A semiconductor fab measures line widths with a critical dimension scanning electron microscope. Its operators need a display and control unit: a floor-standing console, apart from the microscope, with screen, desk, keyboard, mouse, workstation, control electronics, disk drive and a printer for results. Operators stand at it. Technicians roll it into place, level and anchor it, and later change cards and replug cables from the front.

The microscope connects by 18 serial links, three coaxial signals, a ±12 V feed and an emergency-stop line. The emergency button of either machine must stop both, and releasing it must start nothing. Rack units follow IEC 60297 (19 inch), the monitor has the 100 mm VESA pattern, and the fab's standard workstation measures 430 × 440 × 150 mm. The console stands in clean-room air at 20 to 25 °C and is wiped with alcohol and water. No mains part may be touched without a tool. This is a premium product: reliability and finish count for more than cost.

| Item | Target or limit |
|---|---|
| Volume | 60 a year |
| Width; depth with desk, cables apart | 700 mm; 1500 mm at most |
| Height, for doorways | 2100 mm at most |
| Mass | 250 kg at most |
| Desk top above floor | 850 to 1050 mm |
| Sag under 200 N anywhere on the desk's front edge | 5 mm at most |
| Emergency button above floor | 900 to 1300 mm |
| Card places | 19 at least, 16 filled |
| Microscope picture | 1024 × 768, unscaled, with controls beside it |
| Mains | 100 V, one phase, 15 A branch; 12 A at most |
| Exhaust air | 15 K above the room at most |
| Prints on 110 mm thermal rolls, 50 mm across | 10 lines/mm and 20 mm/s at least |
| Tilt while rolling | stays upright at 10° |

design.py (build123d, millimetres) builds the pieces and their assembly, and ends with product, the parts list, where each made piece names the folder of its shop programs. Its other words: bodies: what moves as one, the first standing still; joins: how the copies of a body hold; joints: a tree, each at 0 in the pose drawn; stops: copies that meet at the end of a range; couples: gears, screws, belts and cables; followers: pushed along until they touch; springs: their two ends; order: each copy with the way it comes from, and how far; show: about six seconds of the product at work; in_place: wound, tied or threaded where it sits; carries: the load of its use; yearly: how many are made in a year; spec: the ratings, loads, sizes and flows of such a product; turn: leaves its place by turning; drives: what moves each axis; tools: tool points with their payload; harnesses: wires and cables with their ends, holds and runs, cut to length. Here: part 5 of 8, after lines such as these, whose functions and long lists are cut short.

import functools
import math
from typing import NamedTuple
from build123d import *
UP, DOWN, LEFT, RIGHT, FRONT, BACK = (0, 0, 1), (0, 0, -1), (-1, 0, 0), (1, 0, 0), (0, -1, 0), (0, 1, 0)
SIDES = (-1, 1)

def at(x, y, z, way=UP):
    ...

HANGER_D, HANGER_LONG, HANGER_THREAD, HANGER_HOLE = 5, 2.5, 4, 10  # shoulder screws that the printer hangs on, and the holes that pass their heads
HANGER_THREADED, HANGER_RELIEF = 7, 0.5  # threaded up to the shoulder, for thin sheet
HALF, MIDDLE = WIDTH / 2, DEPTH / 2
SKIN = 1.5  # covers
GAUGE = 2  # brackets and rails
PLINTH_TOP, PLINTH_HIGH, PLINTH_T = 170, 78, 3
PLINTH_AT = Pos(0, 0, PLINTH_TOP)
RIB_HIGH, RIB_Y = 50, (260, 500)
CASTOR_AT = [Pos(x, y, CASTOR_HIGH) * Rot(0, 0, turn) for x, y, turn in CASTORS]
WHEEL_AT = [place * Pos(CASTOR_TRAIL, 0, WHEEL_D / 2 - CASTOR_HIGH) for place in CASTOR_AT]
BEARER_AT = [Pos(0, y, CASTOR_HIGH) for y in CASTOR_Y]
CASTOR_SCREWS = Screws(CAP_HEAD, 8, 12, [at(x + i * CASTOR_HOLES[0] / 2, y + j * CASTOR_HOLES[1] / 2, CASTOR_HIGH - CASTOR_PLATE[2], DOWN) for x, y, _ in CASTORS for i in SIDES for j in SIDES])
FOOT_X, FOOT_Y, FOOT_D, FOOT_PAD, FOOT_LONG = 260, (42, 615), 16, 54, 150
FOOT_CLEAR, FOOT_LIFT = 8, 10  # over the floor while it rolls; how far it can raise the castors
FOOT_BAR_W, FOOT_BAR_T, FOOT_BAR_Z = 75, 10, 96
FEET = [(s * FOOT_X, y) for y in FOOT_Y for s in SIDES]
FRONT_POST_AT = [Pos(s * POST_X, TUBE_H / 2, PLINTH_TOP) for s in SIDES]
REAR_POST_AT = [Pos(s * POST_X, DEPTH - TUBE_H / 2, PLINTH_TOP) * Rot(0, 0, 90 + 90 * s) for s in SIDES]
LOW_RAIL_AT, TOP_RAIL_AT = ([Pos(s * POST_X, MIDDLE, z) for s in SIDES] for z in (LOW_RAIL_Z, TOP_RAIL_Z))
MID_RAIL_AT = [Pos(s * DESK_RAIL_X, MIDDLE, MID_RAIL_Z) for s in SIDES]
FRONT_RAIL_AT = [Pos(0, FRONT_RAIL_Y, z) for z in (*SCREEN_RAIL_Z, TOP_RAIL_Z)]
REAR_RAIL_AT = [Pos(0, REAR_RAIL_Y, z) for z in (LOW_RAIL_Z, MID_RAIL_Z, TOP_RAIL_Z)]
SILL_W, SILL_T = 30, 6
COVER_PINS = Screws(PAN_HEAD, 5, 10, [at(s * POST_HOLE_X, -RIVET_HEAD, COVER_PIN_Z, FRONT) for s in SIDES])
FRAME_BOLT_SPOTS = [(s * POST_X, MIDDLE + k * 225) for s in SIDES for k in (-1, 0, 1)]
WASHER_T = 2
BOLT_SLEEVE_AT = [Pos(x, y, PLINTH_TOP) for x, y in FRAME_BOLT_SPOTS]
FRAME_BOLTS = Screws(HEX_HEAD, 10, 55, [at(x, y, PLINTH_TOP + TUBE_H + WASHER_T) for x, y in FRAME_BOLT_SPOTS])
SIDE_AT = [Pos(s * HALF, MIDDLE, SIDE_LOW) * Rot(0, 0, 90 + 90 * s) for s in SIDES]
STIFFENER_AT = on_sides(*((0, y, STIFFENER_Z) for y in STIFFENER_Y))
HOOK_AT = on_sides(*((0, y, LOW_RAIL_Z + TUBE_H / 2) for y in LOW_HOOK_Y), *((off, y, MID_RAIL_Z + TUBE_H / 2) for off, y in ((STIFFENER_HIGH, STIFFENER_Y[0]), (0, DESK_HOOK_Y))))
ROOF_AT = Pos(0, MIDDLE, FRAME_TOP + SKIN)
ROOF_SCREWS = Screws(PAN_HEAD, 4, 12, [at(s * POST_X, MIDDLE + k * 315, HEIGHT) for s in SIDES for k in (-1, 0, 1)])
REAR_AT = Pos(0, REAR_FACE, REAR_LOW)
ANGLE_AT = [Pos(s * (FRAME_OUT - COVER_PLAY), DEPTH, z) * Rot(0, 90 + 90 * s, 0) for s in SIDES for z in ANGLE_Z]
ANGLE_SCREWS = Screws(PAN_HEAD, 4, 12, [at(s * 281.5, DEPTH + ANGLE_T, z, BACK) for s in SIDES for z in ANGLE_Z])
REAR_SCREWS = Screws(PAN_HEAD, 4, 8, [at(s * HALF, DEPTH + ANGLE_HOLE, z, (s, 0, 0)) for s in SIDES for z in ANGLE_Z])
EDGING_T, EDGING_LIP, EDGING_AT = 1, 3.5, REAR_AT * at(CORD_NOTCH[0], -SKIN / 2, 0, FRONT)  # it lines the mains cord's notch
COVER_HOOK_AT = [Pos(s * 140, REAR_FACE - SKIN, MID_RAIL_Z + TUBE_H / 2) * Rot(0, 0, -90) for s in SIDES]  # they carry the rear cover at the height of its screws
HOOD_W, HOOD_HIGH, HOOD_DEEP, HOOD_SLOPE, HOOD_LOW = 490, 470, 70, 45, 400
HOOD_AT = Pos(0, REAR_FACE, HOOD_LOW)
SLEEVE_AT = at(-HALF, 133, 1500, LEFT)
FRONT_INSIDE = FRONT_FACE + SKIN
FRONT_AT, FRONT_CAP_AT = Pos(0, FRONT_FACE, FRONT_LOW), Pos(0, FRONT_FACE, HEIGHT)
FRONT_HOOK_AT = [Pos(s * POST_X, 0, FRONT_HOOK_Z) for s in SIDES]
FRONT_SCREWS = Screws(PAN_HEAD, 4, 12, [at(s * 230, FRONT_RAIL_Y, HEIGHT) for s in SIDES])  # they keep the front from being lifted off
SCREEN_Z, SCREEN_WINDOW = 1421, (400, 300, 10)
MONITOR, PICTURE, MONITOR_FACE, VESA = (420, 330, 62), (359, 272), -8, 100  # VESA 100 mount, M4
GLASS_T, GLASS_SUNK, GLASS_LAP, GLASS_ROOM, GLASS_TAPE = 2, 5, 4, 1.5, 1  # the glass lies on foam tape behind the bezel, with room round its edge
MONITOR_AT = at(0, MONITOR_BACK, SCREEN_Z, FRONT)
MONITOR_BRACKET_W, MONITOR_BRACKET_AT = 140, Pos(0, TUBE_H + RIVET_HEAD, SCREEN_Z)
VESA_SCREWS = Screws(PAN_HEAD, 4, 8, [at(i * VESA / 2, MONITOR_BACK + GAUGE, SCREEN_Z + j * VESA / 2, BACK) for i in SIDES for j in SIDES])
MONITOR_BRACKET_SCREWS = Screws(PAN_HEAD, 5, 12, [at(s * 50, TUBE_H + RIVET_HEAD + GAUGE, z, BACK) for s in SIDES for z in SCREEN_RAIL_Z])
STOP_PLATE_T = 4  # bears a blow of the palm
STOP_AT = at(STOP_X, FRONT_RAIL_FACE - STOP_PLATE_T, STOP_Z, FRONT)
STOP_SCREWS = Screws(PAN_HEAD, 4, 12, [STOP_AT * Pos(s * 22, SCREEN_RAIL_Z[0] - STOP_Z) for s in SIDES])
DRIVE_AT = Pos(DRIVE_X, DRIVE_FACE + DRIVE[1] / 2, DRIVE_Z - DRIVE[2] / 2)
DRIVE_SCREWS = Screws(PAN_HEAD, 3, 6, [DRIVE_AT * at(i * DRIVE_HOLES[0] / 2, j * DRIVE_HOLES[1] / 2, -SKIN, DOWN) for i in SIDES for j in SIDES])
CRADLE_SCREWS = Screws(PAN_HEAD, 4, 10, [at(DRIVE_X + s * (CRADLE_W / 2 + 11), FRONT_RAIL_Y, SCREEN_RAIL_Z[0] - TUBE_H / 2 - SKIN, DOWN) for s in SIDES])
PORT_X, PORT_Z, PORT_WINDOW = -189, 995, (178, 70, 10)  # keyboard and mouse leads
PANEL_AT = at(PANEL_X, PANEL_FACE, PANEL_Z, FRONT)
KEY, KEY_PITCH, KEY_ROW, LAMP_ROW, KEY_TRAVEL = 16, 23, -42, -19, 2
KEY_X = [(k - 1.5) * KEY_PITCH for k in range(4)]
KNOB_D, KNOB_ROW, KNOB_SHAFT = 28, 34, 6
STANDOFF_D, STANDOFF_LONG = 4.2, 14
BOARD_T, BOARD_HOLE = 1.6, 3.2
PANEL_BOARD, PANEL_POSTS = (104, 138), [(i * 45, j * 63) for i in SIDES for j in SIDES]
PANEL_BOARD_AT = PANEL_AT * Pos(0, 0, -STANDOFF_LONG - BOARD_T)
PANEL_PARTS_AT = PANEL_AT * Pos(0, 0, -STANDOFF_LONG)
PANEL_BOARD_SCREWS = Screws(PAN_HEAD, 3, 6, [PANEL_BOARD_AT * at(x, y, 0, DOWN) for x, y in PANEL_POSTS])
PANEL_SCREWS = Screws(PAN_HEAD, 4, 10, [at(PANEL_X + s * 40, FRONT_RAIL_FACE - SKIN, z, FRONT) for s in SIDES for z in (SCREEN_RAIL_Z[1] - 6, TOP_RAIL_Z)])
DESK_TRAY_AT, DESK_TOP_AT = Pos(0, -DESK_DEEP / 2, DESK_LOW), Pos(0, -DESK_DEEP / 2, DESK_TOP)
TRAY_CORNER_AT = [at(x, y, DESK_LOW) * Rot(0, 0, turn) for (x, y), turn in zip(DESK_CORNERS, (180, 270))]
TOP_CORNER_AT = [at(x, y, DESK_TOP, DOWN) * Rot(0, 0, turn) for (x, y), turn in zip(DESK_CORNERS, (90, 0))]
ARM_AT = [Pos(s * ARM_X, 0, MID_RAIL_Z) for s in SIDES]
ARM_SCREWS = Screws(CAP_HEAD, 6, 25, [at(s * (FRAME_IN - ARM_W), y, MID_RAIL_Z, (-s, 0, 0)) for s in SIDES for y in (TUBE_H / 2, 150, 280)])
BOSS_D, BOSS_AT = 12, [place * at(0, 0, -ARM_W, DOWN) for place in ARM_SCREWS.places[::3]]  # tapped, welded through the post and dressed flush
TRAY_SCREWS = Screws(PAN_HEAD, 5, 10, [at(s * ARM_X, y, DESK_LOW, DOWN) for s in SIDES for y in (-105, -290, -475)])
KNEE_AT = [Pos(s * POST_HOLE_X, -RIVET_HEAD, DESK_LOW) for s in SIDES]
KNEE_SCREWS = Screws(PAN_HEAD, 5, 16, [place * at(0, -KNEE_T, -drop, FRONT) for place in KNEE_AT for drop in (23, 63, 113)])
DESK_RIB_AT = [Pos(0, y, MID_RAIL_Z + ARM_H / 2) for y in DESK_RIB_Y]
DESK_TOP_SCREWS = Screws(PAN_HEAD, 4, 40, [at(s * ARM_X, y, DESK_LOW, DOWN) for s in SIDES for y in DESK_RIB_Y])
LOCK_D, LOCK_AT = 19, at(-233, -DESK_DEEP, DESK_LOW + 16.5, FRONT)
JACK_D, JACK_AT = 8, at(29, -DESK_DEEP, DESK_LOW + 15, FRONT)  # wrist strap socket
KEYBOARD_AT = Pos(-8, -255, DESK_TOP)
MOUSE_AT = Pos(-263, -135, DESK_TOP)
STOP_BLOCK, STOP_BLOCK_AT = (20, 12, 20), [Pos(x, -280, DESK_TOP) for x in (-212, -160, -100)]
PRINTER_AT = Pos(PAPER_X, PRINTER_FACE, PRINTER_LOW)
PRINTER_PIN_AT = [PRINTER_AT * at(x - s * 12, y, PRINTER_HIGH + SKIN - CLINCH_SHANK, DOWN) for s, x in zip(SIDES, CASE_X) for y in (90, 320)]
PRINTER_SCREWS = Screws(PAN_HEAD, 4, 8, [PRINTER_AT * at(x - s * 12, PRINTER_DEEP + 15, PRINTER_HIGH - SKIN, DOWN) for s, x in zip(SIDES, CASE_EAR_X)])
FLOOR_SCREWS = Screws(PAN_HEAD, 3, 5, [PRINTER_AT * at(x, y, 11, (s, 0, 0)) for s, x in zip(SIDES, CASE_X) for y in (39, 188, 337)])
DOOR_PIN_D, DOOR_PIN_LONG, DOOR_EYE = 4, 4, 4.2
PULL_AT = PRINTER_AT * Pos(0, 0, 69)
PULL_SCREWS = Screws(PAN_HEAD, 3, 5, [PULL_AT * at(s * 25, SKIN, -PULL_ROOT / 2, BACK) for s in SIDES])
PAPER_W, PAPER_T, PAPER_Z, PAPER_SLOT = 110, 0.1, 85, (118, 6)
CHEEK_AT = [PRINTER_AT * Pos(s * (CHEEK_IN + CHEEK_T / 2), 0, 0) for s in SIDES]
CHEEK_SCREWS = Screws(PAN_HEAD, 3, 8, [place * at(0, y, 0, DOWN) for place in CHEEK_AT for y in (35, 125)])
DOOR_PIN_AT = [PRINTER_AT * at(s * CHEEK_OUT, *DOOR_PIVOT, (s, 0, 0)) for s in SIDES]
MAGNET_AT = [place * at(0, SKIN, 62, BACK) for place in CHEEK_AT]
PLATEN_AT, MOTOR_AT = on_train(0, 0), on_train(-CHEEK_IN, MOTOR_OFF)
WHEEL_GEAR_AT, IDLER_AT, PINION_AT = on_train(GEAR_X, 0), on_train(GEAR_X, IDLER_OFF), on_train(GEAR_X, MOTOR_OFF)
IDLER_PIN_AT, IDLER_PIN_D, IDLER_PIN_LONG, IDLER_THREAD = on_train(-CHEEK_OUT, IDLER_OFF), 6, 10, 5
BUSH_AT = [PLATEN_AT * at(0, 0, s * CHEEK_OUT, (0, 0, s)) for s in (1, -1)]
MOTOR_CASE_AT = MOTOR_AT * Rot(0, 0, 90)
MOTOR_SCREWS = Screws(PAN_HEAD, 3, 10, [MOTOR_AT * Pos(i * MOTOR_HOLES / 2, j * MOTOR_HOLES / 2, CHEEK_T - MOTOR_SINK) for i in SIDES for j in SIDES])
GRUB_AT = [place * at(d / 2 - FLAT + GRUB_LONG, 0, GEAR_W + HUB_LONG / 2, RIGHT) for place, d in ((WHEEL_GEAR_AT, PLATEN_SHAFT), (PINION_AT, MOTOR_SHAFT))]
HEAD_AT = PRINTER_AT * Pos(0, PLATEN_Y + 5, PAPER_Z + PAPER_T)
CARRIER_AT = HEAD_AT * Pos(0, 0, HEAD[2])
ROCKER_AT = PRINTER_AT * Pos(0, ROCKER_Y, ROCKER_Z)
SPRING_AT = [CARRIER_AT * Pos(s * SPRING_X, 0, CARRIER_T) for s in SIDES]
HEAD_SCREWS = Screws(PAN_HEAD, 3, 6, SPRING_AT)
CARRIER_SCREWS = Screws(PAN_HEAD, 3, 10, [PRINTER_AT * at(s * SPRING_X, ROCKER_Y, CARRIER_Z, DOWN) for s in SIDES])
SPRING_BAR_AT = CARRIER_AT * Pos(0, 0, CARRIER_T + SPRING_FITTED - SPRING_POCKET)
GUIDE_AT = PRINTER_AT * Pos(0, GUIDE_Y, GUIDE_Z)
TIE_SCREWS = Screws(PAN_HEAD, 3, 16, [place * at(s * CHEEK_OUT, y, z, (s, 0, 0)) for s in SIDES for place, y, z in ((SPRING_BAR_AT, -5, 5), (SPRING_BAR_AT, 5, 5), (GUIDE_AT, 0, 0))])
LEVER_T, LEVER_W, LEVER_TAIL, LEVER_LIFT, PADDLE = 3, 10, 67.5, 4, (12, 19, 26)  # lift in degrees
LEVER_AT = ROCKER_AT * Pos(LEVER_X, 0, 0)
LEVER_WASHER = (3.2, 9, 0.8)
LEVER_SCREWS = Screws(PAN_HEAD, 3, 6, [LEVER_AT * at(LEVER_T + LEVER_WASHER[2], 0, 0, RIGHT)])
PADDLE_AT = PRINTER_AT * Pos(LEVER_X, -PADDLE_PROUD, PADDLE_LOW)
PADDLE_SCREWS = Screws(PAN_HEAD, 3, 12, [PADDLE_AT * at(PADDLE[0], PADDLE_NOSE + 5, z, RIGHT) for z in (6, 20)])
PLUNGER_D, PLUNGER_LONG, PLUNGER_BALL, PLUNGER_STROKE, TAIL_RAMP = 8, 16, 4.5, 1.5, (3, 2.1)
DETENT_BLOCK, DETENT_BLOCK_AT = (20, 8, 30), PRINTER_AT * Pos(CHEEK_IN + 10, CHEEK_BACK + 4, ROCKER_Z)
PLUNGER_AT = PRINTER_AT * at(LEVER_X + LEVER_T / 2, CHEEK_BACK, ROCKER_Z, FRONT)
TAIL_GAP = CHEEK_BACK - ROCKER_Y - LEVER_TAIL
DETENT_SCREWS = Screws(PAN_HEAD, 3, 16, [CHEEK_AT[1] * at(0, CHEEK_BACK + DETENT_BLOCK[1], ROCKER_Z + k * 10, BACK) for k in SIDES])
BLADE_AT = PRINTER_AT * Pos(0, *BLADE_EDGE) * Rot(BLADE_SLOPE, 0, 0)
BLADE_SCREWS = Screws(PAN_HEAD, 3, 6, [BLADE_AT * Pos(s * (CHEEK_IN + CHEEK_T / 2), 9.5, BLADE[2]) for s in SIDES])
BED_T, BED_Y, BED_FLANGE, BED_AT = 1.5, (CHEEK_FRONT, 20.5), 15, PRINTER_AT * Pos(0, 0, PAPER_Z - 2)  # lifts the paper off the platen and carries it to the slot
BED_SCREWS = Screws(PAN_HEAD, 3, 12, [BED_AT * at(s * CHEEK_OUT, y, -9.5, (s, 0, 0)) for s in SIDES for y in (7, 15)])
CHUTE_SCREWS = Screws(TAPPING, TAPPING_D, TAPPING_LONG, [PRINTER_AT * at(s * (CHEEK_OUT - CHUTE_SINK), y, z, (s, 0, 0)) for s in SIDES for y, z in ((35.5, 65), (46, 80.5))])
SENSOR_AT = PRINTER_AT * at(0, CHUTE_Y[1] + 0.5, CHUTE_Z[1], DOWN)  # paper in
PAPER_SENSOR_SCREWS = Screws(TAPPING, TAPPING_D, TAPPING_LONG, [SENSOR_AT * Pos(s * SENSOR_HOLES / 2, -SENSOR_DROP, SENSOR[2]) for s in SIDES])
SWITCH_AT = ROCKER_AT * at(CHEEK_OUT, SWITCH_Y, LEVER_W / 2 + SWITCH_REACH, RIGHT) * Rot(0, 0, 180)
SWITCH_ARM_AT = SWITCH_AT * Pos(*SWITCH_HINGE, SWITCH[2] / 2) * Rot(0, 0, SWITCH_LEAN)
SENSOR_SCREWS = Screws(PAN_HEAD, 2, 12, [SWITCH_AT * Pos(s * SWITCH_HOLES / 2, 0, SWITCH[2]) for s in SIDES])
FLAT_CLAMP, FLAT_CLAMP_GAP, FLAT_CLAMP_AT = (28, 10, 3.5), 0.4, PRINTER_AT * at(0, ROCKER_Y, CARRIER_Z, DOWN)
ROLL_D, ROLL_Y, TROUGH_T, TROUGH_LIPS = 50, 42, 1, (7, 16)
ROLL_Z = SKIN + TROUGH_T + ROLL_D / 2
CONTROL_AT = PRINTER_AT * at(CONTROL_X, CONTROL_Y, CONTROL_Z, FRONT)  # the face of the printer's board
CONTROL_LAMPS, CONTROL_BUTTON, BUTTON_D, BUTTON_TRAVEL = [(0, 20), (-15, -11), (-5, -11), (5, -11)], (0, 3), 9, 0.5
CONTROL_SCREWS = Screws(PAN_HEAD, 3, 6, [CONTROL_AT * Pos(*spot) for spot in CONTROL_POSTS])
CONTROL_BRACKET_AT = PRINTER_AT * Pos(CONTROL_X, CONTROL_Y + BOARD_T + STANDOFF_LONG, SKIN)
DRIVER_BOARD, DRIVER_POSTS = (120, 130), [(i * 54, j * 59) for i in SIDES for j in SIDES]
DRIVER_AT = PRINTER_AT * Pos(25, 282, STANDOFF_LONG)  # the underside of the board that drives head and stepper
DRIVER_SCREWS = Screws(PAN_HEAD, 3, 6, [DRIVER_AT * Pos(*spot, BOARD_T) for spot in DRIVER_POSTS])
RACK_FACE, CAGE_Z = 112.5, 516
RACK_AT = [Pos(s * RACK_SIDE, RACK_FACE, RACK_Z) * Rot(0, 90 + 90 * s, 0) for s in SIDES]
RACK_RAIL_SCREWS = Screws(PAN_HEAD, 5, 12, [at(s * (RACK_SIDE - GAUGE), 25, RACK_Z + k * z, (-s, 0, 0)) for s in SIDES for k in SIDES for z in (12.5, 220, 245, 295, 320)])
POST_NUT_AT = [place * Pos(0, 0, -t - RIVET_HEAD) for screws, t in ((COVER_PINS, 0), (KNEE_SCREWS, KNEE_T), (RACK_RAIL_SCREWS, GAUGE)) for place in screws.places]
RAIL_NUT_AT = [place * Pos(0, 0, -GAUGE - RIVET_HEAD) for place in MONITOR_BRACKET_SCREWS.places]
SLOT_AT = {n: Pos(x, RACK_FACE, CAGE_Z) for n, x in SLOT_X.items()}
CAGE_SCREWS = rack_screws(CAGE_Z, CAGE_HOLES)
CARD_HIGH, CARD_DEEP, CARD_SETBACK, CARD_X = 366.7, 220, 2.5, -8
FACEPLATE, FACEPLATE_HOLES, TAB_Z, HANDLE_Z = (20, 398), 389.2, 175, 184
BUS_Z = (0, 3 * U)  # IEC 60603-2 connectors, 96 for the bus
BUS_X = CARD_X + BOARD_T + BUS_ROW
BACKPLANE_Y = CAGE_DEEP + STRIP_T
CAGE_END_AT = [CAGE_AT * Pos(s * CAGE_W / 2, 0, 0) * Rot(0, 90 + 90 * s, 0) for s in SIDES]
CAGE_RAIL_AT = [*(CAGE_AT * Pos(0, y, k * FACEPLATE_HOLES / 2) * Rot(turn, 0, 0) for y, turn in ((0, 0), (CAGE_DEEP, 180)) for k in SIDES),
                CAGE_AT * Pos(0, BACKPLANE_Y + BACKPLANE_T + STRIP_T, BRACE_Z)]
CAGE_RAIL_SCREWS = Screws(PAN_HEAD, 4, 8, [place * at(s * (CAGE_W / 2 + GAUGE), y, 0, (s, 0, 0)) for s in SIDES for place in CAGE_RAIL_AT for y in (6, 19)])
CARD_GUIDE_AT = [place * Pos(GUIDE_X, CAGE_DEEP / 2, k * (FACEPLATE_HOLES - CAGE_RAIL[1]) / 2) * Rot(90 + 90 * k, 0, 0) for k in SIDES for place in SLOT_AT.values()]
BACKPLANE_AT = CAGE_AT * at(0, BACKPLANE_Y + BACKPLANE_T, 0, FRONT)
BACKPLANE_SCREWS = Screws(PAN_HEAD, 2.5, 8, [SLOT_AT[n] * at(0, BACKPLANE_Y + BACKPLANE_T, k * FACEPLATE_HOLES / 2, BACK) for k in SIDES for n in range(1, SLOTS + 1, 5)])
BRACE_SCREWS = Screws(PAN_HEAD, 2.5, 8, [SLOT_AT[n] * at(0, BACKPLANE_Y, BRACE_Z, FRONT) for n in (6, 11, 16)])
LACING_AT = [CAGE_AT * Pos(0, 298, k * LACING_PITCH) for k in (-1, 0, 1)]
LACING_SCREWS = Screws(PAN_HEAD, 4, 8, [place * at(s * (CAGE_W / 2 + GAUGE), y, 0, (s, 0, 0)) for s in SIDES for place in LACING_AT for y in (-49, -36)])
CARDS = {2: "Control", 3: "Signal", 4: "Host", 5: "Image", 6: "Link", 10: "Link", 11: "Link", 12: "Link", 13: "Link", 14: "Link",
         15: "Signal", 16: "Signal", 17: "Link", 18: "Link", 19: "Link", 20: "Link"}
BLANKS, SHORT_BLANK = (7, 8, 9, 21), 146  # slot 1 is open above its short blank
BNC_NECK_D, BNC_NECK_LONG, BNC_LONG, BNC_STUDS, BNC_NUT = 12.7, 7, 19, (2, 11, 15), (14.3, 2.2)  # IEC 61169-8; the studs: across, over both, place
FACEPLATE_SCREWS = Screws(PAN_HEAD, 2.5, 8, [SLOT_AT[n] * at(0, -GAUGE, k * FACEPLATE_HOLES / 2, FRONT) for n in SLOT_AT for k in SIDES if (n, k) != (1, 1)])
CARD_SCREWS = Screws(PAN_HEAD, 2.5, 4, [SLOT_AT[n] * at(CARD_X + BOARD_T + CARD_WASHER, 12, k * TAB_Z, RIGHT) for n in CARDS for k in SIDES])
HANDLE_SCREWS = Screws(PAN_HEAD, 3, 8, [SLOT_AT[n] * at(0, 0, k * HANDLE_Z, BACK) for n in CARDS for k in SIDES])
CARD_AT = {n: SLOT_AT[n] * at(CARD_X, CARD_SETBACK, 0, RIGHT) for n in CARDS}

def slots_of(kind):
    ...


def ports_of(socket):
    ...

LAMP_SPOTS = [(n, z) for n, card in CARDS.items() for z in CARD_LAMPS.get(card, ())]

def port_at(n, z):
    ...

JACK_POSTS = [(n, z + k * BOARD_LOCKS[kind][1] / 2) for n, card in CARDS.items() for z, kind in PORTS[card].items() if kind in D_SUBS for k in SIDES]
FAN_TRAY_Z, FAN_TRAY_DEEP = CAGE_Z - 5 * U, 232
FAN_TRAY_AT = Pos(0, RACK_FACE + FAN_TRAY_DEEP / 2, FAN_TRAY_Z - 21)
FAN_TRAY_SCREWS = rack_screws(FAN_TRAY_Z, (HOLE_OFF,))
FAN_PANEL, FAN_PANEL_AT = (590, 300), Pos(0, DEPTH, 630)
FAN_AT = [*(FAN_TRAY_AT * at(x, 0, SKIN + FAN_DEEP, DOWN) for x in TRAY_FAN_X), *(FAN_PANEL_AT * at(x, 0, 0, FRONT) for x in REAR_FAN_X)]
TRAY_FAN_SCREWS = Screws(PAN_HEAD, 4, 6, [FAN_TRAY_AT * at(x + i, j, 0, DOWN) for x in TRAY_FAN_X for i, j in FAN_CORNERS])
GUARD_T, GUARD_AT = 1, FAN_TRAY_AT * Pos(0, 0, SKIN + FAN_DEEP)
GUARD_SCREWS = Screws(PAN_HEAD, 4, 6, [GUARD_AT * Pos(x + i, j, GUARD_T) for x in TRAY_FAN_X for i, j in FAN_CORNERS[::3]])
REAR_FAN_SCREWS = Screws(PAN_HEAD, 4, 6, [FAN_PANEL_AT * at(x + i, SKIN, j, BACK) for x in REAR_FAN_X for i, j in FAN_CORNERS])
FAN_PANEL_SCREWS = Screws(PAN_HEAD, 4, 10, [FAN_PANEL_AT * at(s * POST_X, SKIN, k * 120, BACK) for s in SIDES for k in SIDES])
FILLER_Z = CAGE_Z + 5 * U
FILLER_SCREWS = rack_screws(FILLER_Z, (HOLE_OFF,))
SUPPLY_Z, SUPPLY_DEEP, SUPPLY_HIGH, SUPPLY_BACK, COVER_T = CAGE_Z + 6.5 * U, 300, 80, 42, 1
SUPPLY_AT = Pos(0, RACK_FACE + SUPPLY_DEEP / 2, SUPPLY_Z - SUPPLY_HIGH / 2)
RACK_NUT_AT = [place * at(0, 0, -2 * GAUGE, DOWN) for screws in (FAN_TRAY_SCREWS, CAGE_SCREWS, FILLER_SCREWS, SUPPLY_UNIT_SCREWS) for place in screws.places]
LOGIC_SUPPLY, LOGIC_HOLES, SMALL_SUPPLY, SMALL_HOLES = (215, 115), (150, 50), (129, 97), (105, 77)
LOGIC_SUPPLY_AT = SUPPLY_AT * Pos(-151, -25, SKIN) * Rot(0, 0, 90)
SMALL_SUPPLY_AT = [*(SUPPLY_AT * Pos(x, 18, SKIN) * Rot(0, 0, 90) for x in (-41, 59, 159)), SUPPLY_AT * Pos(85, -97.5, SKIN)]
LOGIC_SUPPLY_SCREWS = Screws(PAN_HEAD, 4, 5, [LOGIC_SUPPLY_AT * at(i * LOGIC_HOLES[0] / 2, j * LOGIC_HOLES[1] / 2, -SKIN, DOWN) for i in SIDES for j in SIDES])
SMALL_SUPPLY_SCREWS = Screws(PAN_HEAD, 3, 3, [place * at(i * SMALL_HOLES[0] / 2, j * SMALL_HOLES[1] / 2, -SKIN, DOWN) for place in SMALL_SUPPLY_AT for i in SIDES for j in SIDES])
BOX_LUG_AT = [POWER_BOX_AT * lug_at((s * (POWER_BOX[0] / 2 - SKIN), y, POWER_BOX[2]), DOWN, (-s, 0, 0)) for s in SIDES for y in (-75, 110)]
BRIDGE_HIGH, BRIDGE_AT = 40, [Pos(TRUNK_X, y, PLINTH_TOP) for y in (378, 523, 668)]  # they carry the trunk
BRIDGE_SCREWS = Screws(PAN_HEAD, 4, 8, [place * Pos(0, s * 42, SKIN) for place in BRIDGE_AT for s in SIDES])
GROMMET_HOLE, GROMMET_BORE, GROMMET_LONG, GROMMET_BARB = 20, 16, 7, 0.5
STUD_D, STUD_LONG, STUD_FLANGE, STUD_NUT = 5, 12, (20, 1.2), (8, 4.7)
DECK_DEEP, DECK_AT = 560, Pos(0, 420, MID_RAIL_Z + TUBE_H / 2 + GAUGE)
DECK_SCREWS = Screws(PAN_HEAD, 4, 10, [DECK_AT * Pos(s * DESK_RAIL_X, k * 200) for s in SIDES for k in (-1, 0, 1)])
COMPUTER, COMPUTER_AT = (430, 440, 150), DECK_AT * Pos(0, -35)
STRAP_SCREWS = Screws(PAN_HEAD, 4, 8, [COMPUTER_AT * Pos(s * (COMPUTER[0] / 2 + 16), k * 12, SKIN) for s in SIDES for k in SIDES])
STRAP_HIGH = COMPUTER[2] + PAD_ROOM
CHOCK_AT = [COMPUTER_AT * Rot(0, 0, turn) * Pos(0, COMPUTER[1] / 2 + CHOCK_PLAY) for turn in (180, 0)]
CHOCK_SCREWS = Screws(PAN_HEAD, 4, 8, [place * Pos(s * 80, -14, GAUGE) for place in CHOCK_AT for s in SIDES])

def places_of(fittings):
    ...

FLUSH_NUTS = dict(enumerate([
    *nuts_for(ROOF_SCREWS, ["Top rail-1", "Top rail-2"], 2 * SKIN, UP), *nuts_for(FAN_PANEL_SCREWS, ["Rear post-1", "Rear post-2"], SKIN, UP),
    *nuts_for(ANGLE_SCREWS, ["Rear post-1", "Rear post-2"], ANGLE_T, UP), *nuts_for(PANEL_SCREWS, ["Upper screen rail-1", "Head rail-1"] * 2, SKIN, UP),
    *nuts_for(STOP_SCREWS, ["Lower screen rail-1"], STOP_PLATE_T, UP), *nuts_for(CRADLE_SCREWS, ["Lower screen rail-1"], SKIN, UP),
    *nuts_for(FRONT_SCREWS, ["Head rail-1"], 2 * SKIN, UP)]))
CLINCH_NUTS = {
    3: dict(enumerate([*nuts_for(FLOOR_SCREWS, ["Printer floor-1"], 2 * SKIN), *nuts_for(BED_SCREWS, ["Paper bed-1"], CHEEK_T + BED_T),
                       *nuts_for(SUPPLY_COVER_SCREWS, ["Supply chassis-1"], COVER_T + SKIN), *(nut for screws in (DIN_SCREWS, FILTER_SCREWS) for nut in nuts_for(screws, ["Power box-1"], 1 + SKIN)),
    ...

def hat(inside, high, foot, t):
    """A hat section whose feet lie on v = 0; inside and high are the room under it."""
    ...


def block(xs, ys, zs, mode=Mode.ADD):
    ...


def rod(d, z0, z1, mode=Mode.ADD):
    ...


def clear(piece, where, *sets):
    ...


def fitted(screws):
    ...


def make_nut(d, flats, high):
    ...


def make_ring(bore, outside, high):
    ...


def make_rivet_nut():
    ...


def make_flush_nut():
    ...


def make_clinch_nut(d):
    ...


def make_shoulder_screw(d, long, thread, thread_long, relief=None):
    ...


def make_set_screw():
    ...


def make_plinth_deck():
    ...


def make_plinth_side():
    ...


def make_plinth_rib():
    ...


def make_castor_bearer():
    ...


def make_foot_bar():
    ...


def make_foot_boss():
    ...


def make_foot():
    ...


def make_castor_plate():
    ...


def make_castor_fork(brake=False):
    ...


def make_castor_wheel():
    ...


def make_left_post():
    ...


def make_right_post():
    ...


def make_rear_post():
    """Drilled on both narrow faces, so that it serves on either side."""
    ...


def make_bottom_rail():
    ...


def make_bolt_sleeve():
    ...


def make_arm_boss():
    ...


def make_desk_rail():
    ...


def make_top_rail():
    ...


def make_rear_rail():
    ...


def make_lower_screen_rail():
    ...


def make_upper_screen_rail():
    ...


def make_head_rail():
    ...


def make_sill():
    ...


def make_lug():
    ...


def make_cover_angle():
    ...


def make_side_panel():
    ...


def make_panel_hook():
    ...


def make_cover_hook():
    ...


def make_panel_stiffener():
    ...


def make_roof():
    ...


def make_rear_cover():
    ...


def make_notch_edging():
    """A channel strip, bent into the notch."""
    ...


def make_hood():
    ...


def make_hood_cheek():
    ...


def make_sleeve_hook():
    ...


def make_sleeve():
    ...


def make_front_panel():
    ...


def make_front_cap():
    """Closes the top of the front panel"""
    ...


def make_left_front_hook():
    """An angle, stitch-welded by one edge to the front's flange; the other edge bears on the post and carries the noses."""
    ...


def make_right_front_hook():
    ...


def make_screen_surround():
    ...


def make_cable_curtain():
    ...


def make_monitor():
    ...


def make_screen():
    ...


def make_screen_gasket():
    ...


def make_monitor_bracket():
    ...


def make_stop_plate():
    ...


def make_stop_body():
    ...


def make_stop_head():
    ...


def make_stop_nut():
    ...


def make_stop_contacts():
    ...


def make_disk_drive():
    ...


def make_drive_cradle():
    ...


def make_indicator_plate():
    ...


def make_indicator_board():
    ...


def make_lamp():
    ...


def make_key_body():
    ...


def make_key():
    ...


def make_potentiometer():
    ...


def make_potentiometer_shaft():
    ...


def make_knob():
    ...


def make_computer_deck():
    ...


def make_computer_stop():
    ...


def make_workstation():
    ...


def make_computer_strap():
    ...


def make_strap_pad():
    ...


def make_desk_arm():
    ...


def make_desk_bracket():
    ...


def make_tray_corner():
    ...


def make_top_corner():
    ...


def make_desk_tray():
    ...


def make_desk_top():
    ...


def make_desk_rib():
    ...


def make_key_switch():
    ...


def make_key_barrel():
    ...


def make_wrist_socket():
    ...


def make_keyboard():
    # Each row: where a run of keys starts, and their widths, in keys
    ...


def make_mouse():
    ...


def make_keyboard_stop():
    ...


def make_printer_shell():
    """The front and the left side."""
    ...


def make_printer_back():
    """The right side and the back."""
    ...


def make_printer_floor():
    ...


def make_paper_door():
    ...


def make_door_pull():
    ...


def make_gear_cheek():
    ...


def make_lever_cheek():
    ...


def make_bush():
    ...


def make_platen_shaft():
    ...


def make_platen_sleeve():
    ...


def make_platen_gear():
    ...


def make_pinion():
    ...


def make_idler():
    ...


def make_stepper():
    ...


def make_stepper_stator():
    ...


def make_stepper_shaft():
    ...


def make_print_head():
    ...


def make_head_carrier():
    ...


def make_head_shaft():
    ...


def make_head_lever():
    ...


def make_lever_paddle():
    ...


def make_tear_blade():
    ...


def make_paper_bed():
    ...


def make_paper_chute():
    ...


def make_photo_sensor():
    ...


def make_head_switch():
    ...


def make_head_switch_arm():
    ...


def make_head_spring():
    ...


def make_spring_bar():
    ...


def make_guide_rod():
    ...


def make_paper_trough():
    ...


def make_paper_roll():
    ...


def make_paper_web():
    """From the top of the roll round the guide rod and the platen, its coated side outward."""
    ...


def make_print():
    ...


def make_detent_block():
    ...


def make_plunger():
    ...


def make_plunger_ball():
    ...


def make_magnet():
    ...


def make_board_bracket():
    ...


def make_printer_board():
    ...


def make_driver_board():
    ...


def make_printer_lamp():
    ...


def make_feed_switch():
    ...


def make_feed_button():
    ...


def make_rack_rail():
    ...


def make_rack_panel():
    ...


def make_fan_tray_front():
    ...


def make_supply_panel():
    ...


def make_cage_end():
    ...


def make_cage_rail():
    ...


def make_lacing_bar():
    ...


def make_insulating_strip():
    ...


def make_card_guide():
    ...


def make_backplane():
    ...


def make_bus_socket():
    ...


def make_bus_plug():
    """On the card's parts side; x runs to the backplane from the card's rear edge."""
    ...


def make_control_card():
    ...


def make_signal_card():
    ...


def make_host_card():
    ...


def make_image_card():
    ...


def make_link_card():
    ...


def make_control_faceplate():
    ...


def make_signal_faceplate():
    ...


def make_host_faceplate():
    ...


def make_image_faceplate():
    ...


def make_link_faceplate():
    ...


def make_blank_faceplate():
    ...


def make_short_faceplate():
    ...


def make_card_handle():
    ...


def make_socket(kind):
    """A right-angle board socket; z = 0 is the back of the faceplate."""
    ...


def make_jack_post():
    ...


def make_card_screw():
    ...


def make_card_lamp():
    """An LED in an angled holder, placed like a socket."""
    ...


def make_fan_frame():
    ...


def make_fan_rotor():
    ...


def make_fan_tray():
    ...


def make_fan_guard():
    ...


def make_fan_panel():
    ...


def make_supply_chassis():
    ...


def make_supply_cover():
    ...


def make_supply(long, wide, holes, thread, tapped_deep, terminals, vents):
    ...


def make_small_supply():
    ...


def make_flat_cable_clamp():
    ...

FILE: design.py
def make_grommet():
    bore, hole = GROMMET_BORE / 2, GROMMET_HOLE / 2
    with BuildPart() as grommet:
        with BuildSketch(Plane.XZ) as section:
            Polygon((bore, 1.5), (bore, -GROMMET_LONG), (hole - 0.8, -GROMMET_LONG), (hole + GROMMET_BARB, -SKIN), (hole - 0.05, -SKIN), (hole - 0.05, 0), (hole + 2, 0), (hole + 2, 1.5), align=None)
            fillet(section.vertices().group_by(Axis.Y)[-1], 1)
        revolve(axis=Axis.Z)
        with PolarLocations(hole, 4, 45):
            block((-3, 3), (-0.75, 0.75), (-GROMMET_LONG, 0), Mode.SUBTRACT)  # four fingers
    return grommet.part


def make_earth_stud():
    with BuildPart() as stud:
        rod(STUD_FLANGE[0], 0, STUD_FLANGE[1])
        rod(STUD_D, 0, STUD_LONG)
    return stud.part


def make_cable_bridge():
    with BuildPart() as bridge:
        extrude(Plane.YZ * hat(60, BRIDGE_HIGH, 20, SKIN), amount=12, both=True)
        clear(bridge, BRIDGE_AT[0], BRIDGE_SCREWS)
    return bridge.part


def placed(piece, places):
    return [place * piece for place in places]


if __name__ == "__main__":
    assembly = Compound(children=[
        PLINTH_AT * make_plinth_deck(),  # Plinth deck-1
        *placed(make_plinth_side(), [PLINTH_AT * Pos(s * (HALF - PLINTH_T / 2)) for s in SIDES]),  # Plinth side
        *placed(make_plinth_rib(), [PLINTH_AT * Pos(0, y, -PLINTH_T) for y in RIB_Y]),  # Plinth rib
        *placed(make_castor_bearer(), BEARER_AT),  # Castor bearer
        *placed(make_foot_bar(), [Pos(0, y, FOOT_BAR_Z) for y in FOOT_Y]),  # Foot bar
        *placed(make_foot_boss(), [Pos(x, y, FOOT_BAR_Z + FOOT_BAR_T) for x, y in FEET]),  # Foot boss
        *placed(make_nut(10, 17, 8), [at(x, y, PLINTH_TOP - PLINTH_T, DOWN) for x, y in FRAME_BOLT_SPOTS]),  # Weld nut
        *placed(make_castor_plate(), [Pos(place.position) for place in CASTOR_AT]),  # Castor plate
        *placed(make_castor_fork(brake=True), CASTOR_AT[:2]),  # Braked fork
        *placed(make_castor_fork(), CASTOR_AT[2:]),  # Castor fork
        *placed(make_castor_wheel(), WHEEL_AT),  # Castor wheel
        *fitted(CASTOR_SCREWS),  # Castor screw
        *placed(make_foot(), [Pos(x, y, FOOT_CLEAR) for x, y in FEET]),  # Levelling foot
        *placed(make_nut(FOOT_D, 24, 8), [at(x, y, FOOT_BAR_Z, DOWN) for x, y in FEET]),  # Foot lock nut

        FRONT_POST_AT[0] * make_left_post(),  # Left post-1
        FRONT_POST_AT[1] * make_right_post(),  # Right post-1
        *placed(make_rear_post(), REAR_POST_AT),  # Rear post
        *placed(make_bottom_rail(), LOW_RAIL_AT),  # Bottom rail
        *placed(make_desk_rail(), MID_RAIL_AT),  # Desk rail
        *placed(make_top_rail(), TOP_RAIL_AT),  # Top rail
        *placed(make_rear_rail(), REAR_RAIL_AT),  # Rear rail
        FRONT_RAIL_AT[0] * make_lower_screen_rail(),  # Lower screen rail-1
        FRONT_RAIL_AT[1] * make_upper_screen_rail(),  # Upper screen rail-1
        FRONT_RAIL_AT[2] * make_head_rail(),  # Head rail-1
        Pos(0, SILL_W / 2, PLINTH_TOP) * make_sill(),  # Sill-1
        *placed(make_lug(), BOX_LUG_AT),  # Lug
        *placed(make_cover_angle(), ANGLE_AT),  # Cover angle
        *fitted(ANGLE_SCREWS),  # Cover angle screw
        *placed(make_bolt_sleeve(), BOLT_SLEEVE_AT),  # Bolt sleeve
        *placed(make_arm_boss(), BOSS_AT),  # Arm boss
        *placed(make_rivet_nut(), POST_NUT_AT + RAIL_NUT_AT),  # Rivet nut
        *placed(make_flush_nut(), places_of(FLUSH_NUTS)),  # Flush rivet nut
        *placed(make_ring(10.5, 20, WASHER_T), [place * Pos(0, 0, -WASHER_T) for place in FRAME_BOLTS.places]),  # Frame washer
        *fitted(FRAME_BOLTS),  # Frame bolt
        *fitted(COVER_PINS),  # Lower cover screw

        *placed(make_side_panel(), SIDE_AT),  # Side panel
        *placed(make_panel_hook(), HOOK_AT),  # Panel hook
        *placed(make_panel_stiffener(), STIFFENER_AT),  # Panel stiffener
        ROOF_AT * make_roof(),  # Roof-1
        *fitted(ROOF_SCREWS),  # Roof screw
        REAR_AT * make_rear_cover(),  # Rear cover-1
        EDGING_AT * make_notch_edging(),  # Notch edging-1
        HOOD_AT * make_hood(),  # Hood-1
        *placed(make_cover_hook(), COVER_HOOK_AT),  # Cover hook
        *placed(make_hood_cheek(), [HOOD_AT * Pos(s * (HOOD_W - SKIN) / 2) for s in SIDES]),  # Hood cheek
        *fitted(REAR_SCREWS),  # Rear cover screw
        SLEEVE_AT * make_sleeve_hook(),  # Sleeve hook-1
        SLEEVE_AT * Pos(0, 0, 1.5) * make_sleeve(),  # Document sleeve-1
        FRONT_AT * make_front_panel(),  # Front panel-1
        FRONT_CAP_AT * make_front_cap(),  # Front cap-1
        FRONT_HOOK_AT[0] * make_left_front_hook(),  # Left front hook-1
        FRONT_HOOK_AT[1] * make_right_front_hook(),  # Right front hook-1
        at(0, FRONT_INSIDE, SCREEN_Z, BACK) * make_screen_surround(),  # Screen surround-1
        at(PORT_X, FRONT_INSIDE, PORT_Z, FRONT) * make_cable_curtain(),  # Cable curtain-1
        *fitted(FRONT_SCREWS),  # Front panel screw
        *placed(make_shoulder_screw(HANGER_D, HANGER_LONG, HANGER_THREAD, HANGER_THREADED, HANGER_RELIEF), PRINTER_PIN_AT),  # Hanger pin

        MONITOR_AT * make_monitor(),  # Monitor-1
        MONITOR_AT * Pos(0, 0, MONITOR[2] - GLASS_SUNK) * make_screen(),  # Screen-1
        MONITOR_AT * Pos(0, 0, MONITOR[2] - GLASS_SUNK + GLASS_T) * make_screen_gasket(),  # Screen gasket-1
        MONITOR_BRACKET_AT * make_monitor_bracket(),  # Monitor bracket-1
        *fitted(VESA_SCREWS),  # Monitor screw
        *fitted(MONITOR_BRACKET_SCREWS),  # Monitor bracket screw
        STOP_AT * make_stop_plate(),  # Stop plate-1
        STOP_AT * make_stop_body(),  # Emergency stop body-1
        STOP_AT * make_stop_head(),  # Emergency stop head-1
        STOP_AT * Pos(0, 0, 2 - STOP_PLATE_T) * make_stop_nut(),  # Emergency stop nut-1
        STOP_AT * make_stop_contacts(),  # Emergency stop contacts-1
        *fitted(STOP_SCREWS),  # Stop plate screw
        DRIVE_AT * make_disk_drive(),  # Disk drive-1
        DRIVE_AT * make_drive_cradle(),  # Drive cradle-1
        *fitted(DRIVE_SCREWS),  # Drive screw
        *fitted(CRADLE_SCREWS),  # Cradle screw
        PANEL_AT * make_indicator_plate(),  # Indicator plate-1
        *placed(make_ring(3, STANDOFF_D, STANDOFF_LONG), [PANEL_AT * at(x, y, 0, DOWN) for x, y in PANEL_POSTS]),  # Indicator standoff
        PANEL_BOARD_AT * make_indicator_board(),  # Indicator board-1
        *placed(make_lamp(), [PANEL_PARTS_AT * Pos(x, LAMP_ROW) for x in KEY_X]),  # Status lamp
        *placed(make_key_body(), [PANEL_PARTS_AT * Pos(x, KEY_ROW) for x in KEY_X]),  # Key body
        *placed(make_key(), [PANEL_PARTS_AT * Pos(x, KEY_ROW) for x in KEY_X]),  # Key
        PANEL_PARTS_AT * Pos(0, KNOB_ROW) * make_potentiometer(),  # Potentiometer-1
        PANEL_PARTS_AT * Pos(0, KNOB_ROW) * make_potentiometer_shaft(),  # Potentiometer shaft-1
        PANEL_AT * Pos(0, KNOB_ROW, 1) * make_knob(),  # Knob-1
        *fitted(PANEL_BOARD_SCREWS),  # Indicator board screw
        *fitted(PANEL_SCREWS),  # Indicator plate screw
        DECK_AT * make_computer_deck(),  # Computer deck-1
        *fitted(DECK_SCREWS),  # Deck screw
        COMPUTER_AT * make_workstation(),  # Workstation-1

        COMPUTER_AT * make_computer_strap(),  # Computer strap-1
        COMPUTER_AT * at(0, 0, STRAP_HIGH, DOWN) * make_strap_pad(),  # Strap pad-1
        *fitted(STRAP_SCREWS),  # Strap screw
        *placed(make_computer_stop(), CHOCK_AT),  # Computer stop
        *fitted(CHOCK_SCREWS),  # Computer stop screw

        *placed(make_desk_arm(), ARM_AT),  # Desk arm
        *fitted(ARM_SCREWS),  # Arm screw
        *placed(make_desk_bracket(), KNEE_AT),  # Desk bracket
        *fitted(KNEE_SCREWS),  # Desk bracket screw
        DESK_TRAY_AT * make_desk_tray(),  # Desk tray-1
        *placed(make_tray_corner(), TRAY_CORNER_AT),  # Tray corner
        *fitted(TRAY_SCREWS),  # Tray screw
        DESK_TOP_AT * make_desk_top(),  # Desk top-1
        *placed(make_top_corner(), TOP_CORNER_AT),  # Top corner
        *placed(make_desk_rib(), DESK_RIB_AT),  # Desk rib
        *fitted(DESK_TOP_SCREWS),  # Desk top screw
        LOCK_AT * make_key_switch(),  # Key switch-1
        LOCK_AT * make_key_barrel(),  # Key barrel-1
        LOCK_AT * Pos(0, 0, -SKIN - 4) * make_nut(LOCK_D, 22, 4),  # Key switch nut-1
        JACK_AT * make_wrist_socket(),  # Wrist strap socket-1
        JACK_AT * Pos(0, 0, -SKIN - 3) * make_nut(JACK_D, 11, 3),  # Socket nut-1
        KEYBOARD_AT * make_keyboard(),  # Keyboard-1
        MOUSE_AT * make_mouse(),  # Mouse-1
        *placed(make_keyboard_stop(), STOP_BLOCK_AT),  # Keyboard stop

        PRINTER_AT * make_printer_shell(),  # Printer shell-1
        PRINTER_AT * make_printer_back(),  # Printer back-1
        *fitted(PRINTER_SCREWS),  # Printer screw
        PRINTER_AT * make_printer_floor(),  # Printer floor-1
        *fitted(FLOOR_SCREWS),  # Printer floor screw
        CHEEK_AT[0] * make_gear_cheek(),  # Gear cheek-1
        CHEEK_AT[1] * make_lever_cheek(),  # Lever cheek-1
        *fitted(CHEEK_SCREWS),  # Cheek screw
        *placed(make_bush(), BUSH_AT),  # Platen bush
        PLATEN_AT * make_platen_shaft(),  # Platen shaft-1
        PLATEN_AT * make_platen_sleeve(),  # Platen sleeve-1
        WHEEL_GEAR_AT * make_platen_gear(),  # Platen gear-1
        IDLER_AT * make_idler(),  # Idler-1
        IDLER_PIN_AT * make_shoulder_screw(IDLER_PIN_D, IDLER_PIN_LONG, IDLER_THREAD, 9.5),  # Idler pin-1
        PINION_AT * make_pinion(),  # Pinion-1
        *placed(make_set_screw(), GRUB_AT),  # Gear set screw
        MOTOR_CASE_AT * make_stepper(),  # Stepper motor-1
        MOTOR_CASE_AT * make_stepper_stator(),  # Stepper stator-1
        MOTOR_AT * Rot(0, 0, -90) * make_stepper_shaft(),  # Stepper shaft-1
        *fitted(MOTOR_SCREWS),  # Motor screw
        HEAD_AT * make_print_head(),  # Print head-1
        CARRIER_AT * make_head_carrier(),  # Head carrier-1
        *fitted(HEAD_SCREWS),  # Head screw
        FLAT_CLAMP_AT * make_flat_cable_clamp(),  # Flat cable clamp-1
        ROCKER_AT * make_head_shaft(),  # Head shaft-1
        *fitted(CARRIER_SCREWS),  # Carrier screw
        LEVER_AT * make_head_lever(),  # Head lever-1
        *fitted(LEVER_SCREWS),  # Lever screw
        LEVER_AT * at(LEVER_T, 0, 0, RIGHT) * make_ring(*LEVER_WASHER),  # Lever washer-1
        PADDLE_AT * make_lever_paddle(),  # Lever paddle-1
        *fitted(PADDLE_SCREWS),  # Paddle screw
        BLADE_AT * make_tear_blade(),  # Tear blade-1
        *fitted(BLADE_SCREWS),  # Blade screw
        BED_AT * make_paper_bed(),  # Paper bed-1
        PRINTER_AT * make_paper_chute(),  # Paper chute-1
        *fitted(BED_SCREWS),  # Bed screw
        *fitted(CHUTE_SCREWS),  # Chute screw
        *fitted(PAPER_SENSOR_SCREWS),  # Paper sensor screw
        DETENT_BLOCK_AT * make_detent_block(),  # Detent block-1
        *fitted(DETENT_SCREWS),  # Detent screw
        PLUNGER_AT * make_plunger(),  # Ball plunger-1
        PLUNGER_AT * Pos(0, 0, TAIL_GAP - PLUNGER_BALL / 2) * make_plunger_ball(),  # Plunger ball-1
        SENSOR_AT * make_photo_sensor(),
        SWITCH_AT * make_head_switch(),  # Head switch-1
        SWITCH_ARM_AT * make_head_switch_arm(),  # Head switch arm-1
        *fitted(SENSOR_SCREWS),  # Sensor screw
        *placed(make_head_spring(), SPRING_AT),  # Head spring
        SPRING_BAR_AT * make_spring_bar(),  # Spring bar-1
        GUIDE_AT * make_guide_rod(),  # Guide rod-1
        *fitted(TIE_SCREWS),  # Tie screw
        PRINTER_AT * make_paper_door(),  # Paper door-1
        PULL_AT * make_door_pull(),  # Door pull-1
        *fitted(PULL_SCREWS),  # Pull screw
        *placed(make_shoulder_screw(DOOR_PIN_D, DOOR_PIN_LONG, 3, 6), DOOR_PIN_AT),  # Door pin
        *placed(make_magnet(), MAGNET_AT),  # Door magnet
        PRINTER_AT * Pos(0, ROLL_Y, SKIN) * make_paper_trough(),  # Paper trough-1
        PRINTER_AT * Pos(0, ROLL_Y, ROLL_Z) * make_paper_roll(),  # Paper roll-1
        PRINTER_AT * make_paper_web(),  # Paper web-1
        PRINTER_AT * Pos(0, 0, PAPER_Z) * make_print(),  # Print-1
        CONTROL_BRACKET_AT * make_board_bracket(),  # Board bracket-1
        *placed(make_ring(3, STANDOFF_D, STANDOFF_LONG), [place * Pos(0, 0, -BOARD_T - STANDOFF_LONG) for place in CONTROL_SCREWS.places]),  # Printer standoff
        CONTROL_AT * Pos(0, 0, -BOARD_T) * make_printer_board(),  # Printer board-1
        *placed(make_printer_lamp(), [CONTROL_AT * Pos(*spot) for spot in CONTROL_LAMPS]),  # Printer lamp
        CONTROL_AT * Pos(*CONTROL_BUTTON) * make_feed_switch(),  # Feed switch-1
        CONTROL_AT * Pos(*CONTROL_BUTTON) * make_feed_button(),  # Feed button-1
        *fitted(CONTROL_SCREWS),  # Printer board screw
        *placed(make_ring(3, STANDOFF_D, STANDOFF_LONG), [DRIVER_AT * Pos(*spot, -STANDOFF_LONG) for spot in DRIVER_POSTS]),  # Driver standoff
        DRIVER_AT * make_driver_board(),  # Driver board-1
        *fitted(DRIVER_SCREWS),  # Driver board screw

        *placed(make_rack_rail(), RACK_AT),  # Rack rail
        *placed(make_clinch_nut(5), RACK_NUT_AT),  # Rack nut
        *placed(make_clinch_nut(3), places_of(CLINCH_NUTS[3])),  # Clinch nut M3
        *placed(make_clinch_nut(4), places_of(CLINCH_NUTS[4])),  # Clinch nut M4
        *placed(make_clinch_nut(5), places_of(CLINCH_NUTS[5])),  # Clinch nut M5
        *fitted(RACK_RAIL_SCREWS),  # Rack rail screw
        *placed(make_cage_end(), CAGE_END_AT),  # Cage end
        *placed(make_cage_rail(), CAGE_RAIL_AT),  # Cage rail
        *fitted(CAGE_RAIL_SCREWS),  # Cage rail screw
        *placed(make_insulating_strip(), CAGE_RAIL_AT[2:]),  # Insulating strip
        *placed(make_card_guide(), CARD_GUIDE_AT),  # Card guide
        BACKPLANE_AT * make_backplane(),  # Backplane-1
        *placed(make_bus_socket(), [SLOT_AT[n] * at(BUS_X, BACKPLANE_Y, BUS_Z[0], FRONT) for n in CARDS]),
        *placed(make_bus_socket(), [SLOT_AT[n] * at(BUS_X, BACKPLANE_Y, BUS_Z[1], FRONT) for n in CARDS]),  # Bus socket
        *fitted(BACKPLANE_SCREWS),  # Backplane screw
        *fitted(BRACE_SCREWS),  # Brace screw
        *placed(make_lacing_bar(), LACING_AT),  # Lacing bar
        *fitted(LACING_SCREWS),  # Lacing bar screw
        *fitted(CAGE_SCREWS),  # Cage screw
        *placed(make_control_card(), [CARD_AT[n] for n in slots_of("Control")]),  # Control card
        *placed(make_signal_card(), [CARD_AT[n] for n in slots_of("Signal")]),  # Signal card
        *placed(make_host_card(), [CARD_AT[n] for n in slots_of("Host")]),  # Host card
        *placed(make_image_card(), [CARD_AT[n] for n in slots_of("Image")]),  # Image card
        *placed(make_link_card(), [CARD_AT[n] for n in slots_of("Link")]),  # Link card
        *placed(make_control_faceplate(), [SLOT_AT[n] for n in slots_of("Control")]),  # Control faceplate
        *placed(make_signal_faceplate(), [SLOT_AT[n] for n in slots_of("Signal")]),  # Signal faceplate
        *placed(make_host_faceplate(), [SLOT_AT[n] for n in slots_of("Host")]),  # Host faceplate
        *placed(make_image_faceplate(), [SLOT_AT[n] for n in slots_of("Image")]),  # Image faceplate
        *placed(make_link_faceplate(), [SLOT_AT[n] for n in slots_of("Link")]),  # Link faceplate
        *placed(make_blank_faceplate(), [SLOT_AT[n] for n in BLANKS]),  # Blank faceplate
        SLOT_AT[1] * make_short_faceplate(),  # Short faceplate-1
        *placed(make_bus_plug(), [place * Pos(CARD_DEEP, BUS_Z[0], BOARD_T) for place in CARD_AT.values()]),
        *placed(make_bus_plug(), [place * Pos(CARD_DEEP, BUS_Z[1], BOARD_T) for place in CARD_AT.values()]),  # Bus plug
        *placed(make_card_handle(), [SLOT_AT[n] * at(0, -GAUGE, k * HANDLE_Z, FRONT) for n in CARDS for k in SIDES]),  # Card handle
        *fitted(HANDLE_SCREWS),  # Handle screw
        *placed(make_socket("D9"), [port_at(*port) for port in ports_of("D9")]),  # D9 socket
        *placed(make_socket("D15"), [port_at(*port) for port in ports_of("D15")]),  # D15 socket
        *placed(make_socket("VGA"), [port_at(*port) for port in ports_of("VGA")]),  # VGA socket
        *placed(make_socket("RJ45"), [port_at(*port) for port in ports_of("RJ45")]),  # RJ45 socket
        *placed(make_socket("BNC"), [port_at(*port) for port in ports_of("BNC")]),  # BNC socket
        *placed(make_socket("Terminal"), [port_at(*port) for port in ports_of("Terminal")]),  # Terminal socket
        *placed(make_jack_post(), [port_at(*spot) * Pos(0, 0, GAUGE) for spot in JACK_POSTS]),  # Jack post
        *placed(make_nut(BNC_NECK_D, *BNC_NUT), [port_at(*port) * Pos(0, 0, GAUGE) for port in ports_of("BNC")]),  # BNC nut
        *placed(make_card_lamp(), [port_at(*spot) for spot in LAMP_SPOTS]),  # Card lamp
        *placed(make_card_screw(), CARD_SCREWS.places),  # Card screw
        *fitted(FACEPLATE_SCREWS),  # Faceplate screw

        FAN_TRAY_AT * make_fan_tray(),  # Fan tray-1
        at(0, RACK_FACE, FAN_TRAY_Z, FRONT) * make_fan_tray_front(),  # Fan tray front-1
        *fitted(FAN_TRAY_SCREWS),  # Fan tray screw
        FAN_PANEL_AT * make_fan_panel(),  # Fan panel-1
        *fitted(FAN_PANEL_SCREWS),  # Fan panel screw
        *placed(make_fan_frame(), FAN_AT),  # Fan motor frame
        *placed(make_fan_rotor(), FAN_AT),  # Fan rotor
        *fitted(TRAY_FAN_SCREWS),  # Tray fan screw
        GUARD_AT * make_fan_guard(),  # Fan guard-1
        *fitted(GUARD_SCREWS),  # Guard screw
        *fitted(REAR_FAN_SCREWS),  # Rear fan screw
        at(0, RACK_FACE, FILLER_Z, FRONT) * make_rack_panel(),  # Rack panel-1
        *fitted(FILLER_SCREWS),  # Rack panel screw
        at(0, RACK_FACE, SUPPLY_Z, FRONT) * make_supply_panel(),  # Supply panel-1
        SUPPLY_AT * make_supply_chassis(),  # Supply chassis-1
        SUPPLY_AT * make_supply_cover(),  # Supply cover-1
        LOGIC_SUPPLY_AT * make_supply(*LOGIC_SUPPLY, LOGIC_HOLES, 4, 4, 9, (23, 12)),  # Logic supply-1
        *placed(make_small_supply(), SMALL_SUPPLY_AT[:2]),  # Analogue supply
        *placed(make_small_supply(), SMALL_SUPPLY_AT[2:]),  # Auxiliary supply
        *fitted(LOGIC_SUPPLY_SCREWS),  # Logic supply screw
        *fitted(SMALL_SUPPLY_SCREWS),  # Small supply screw
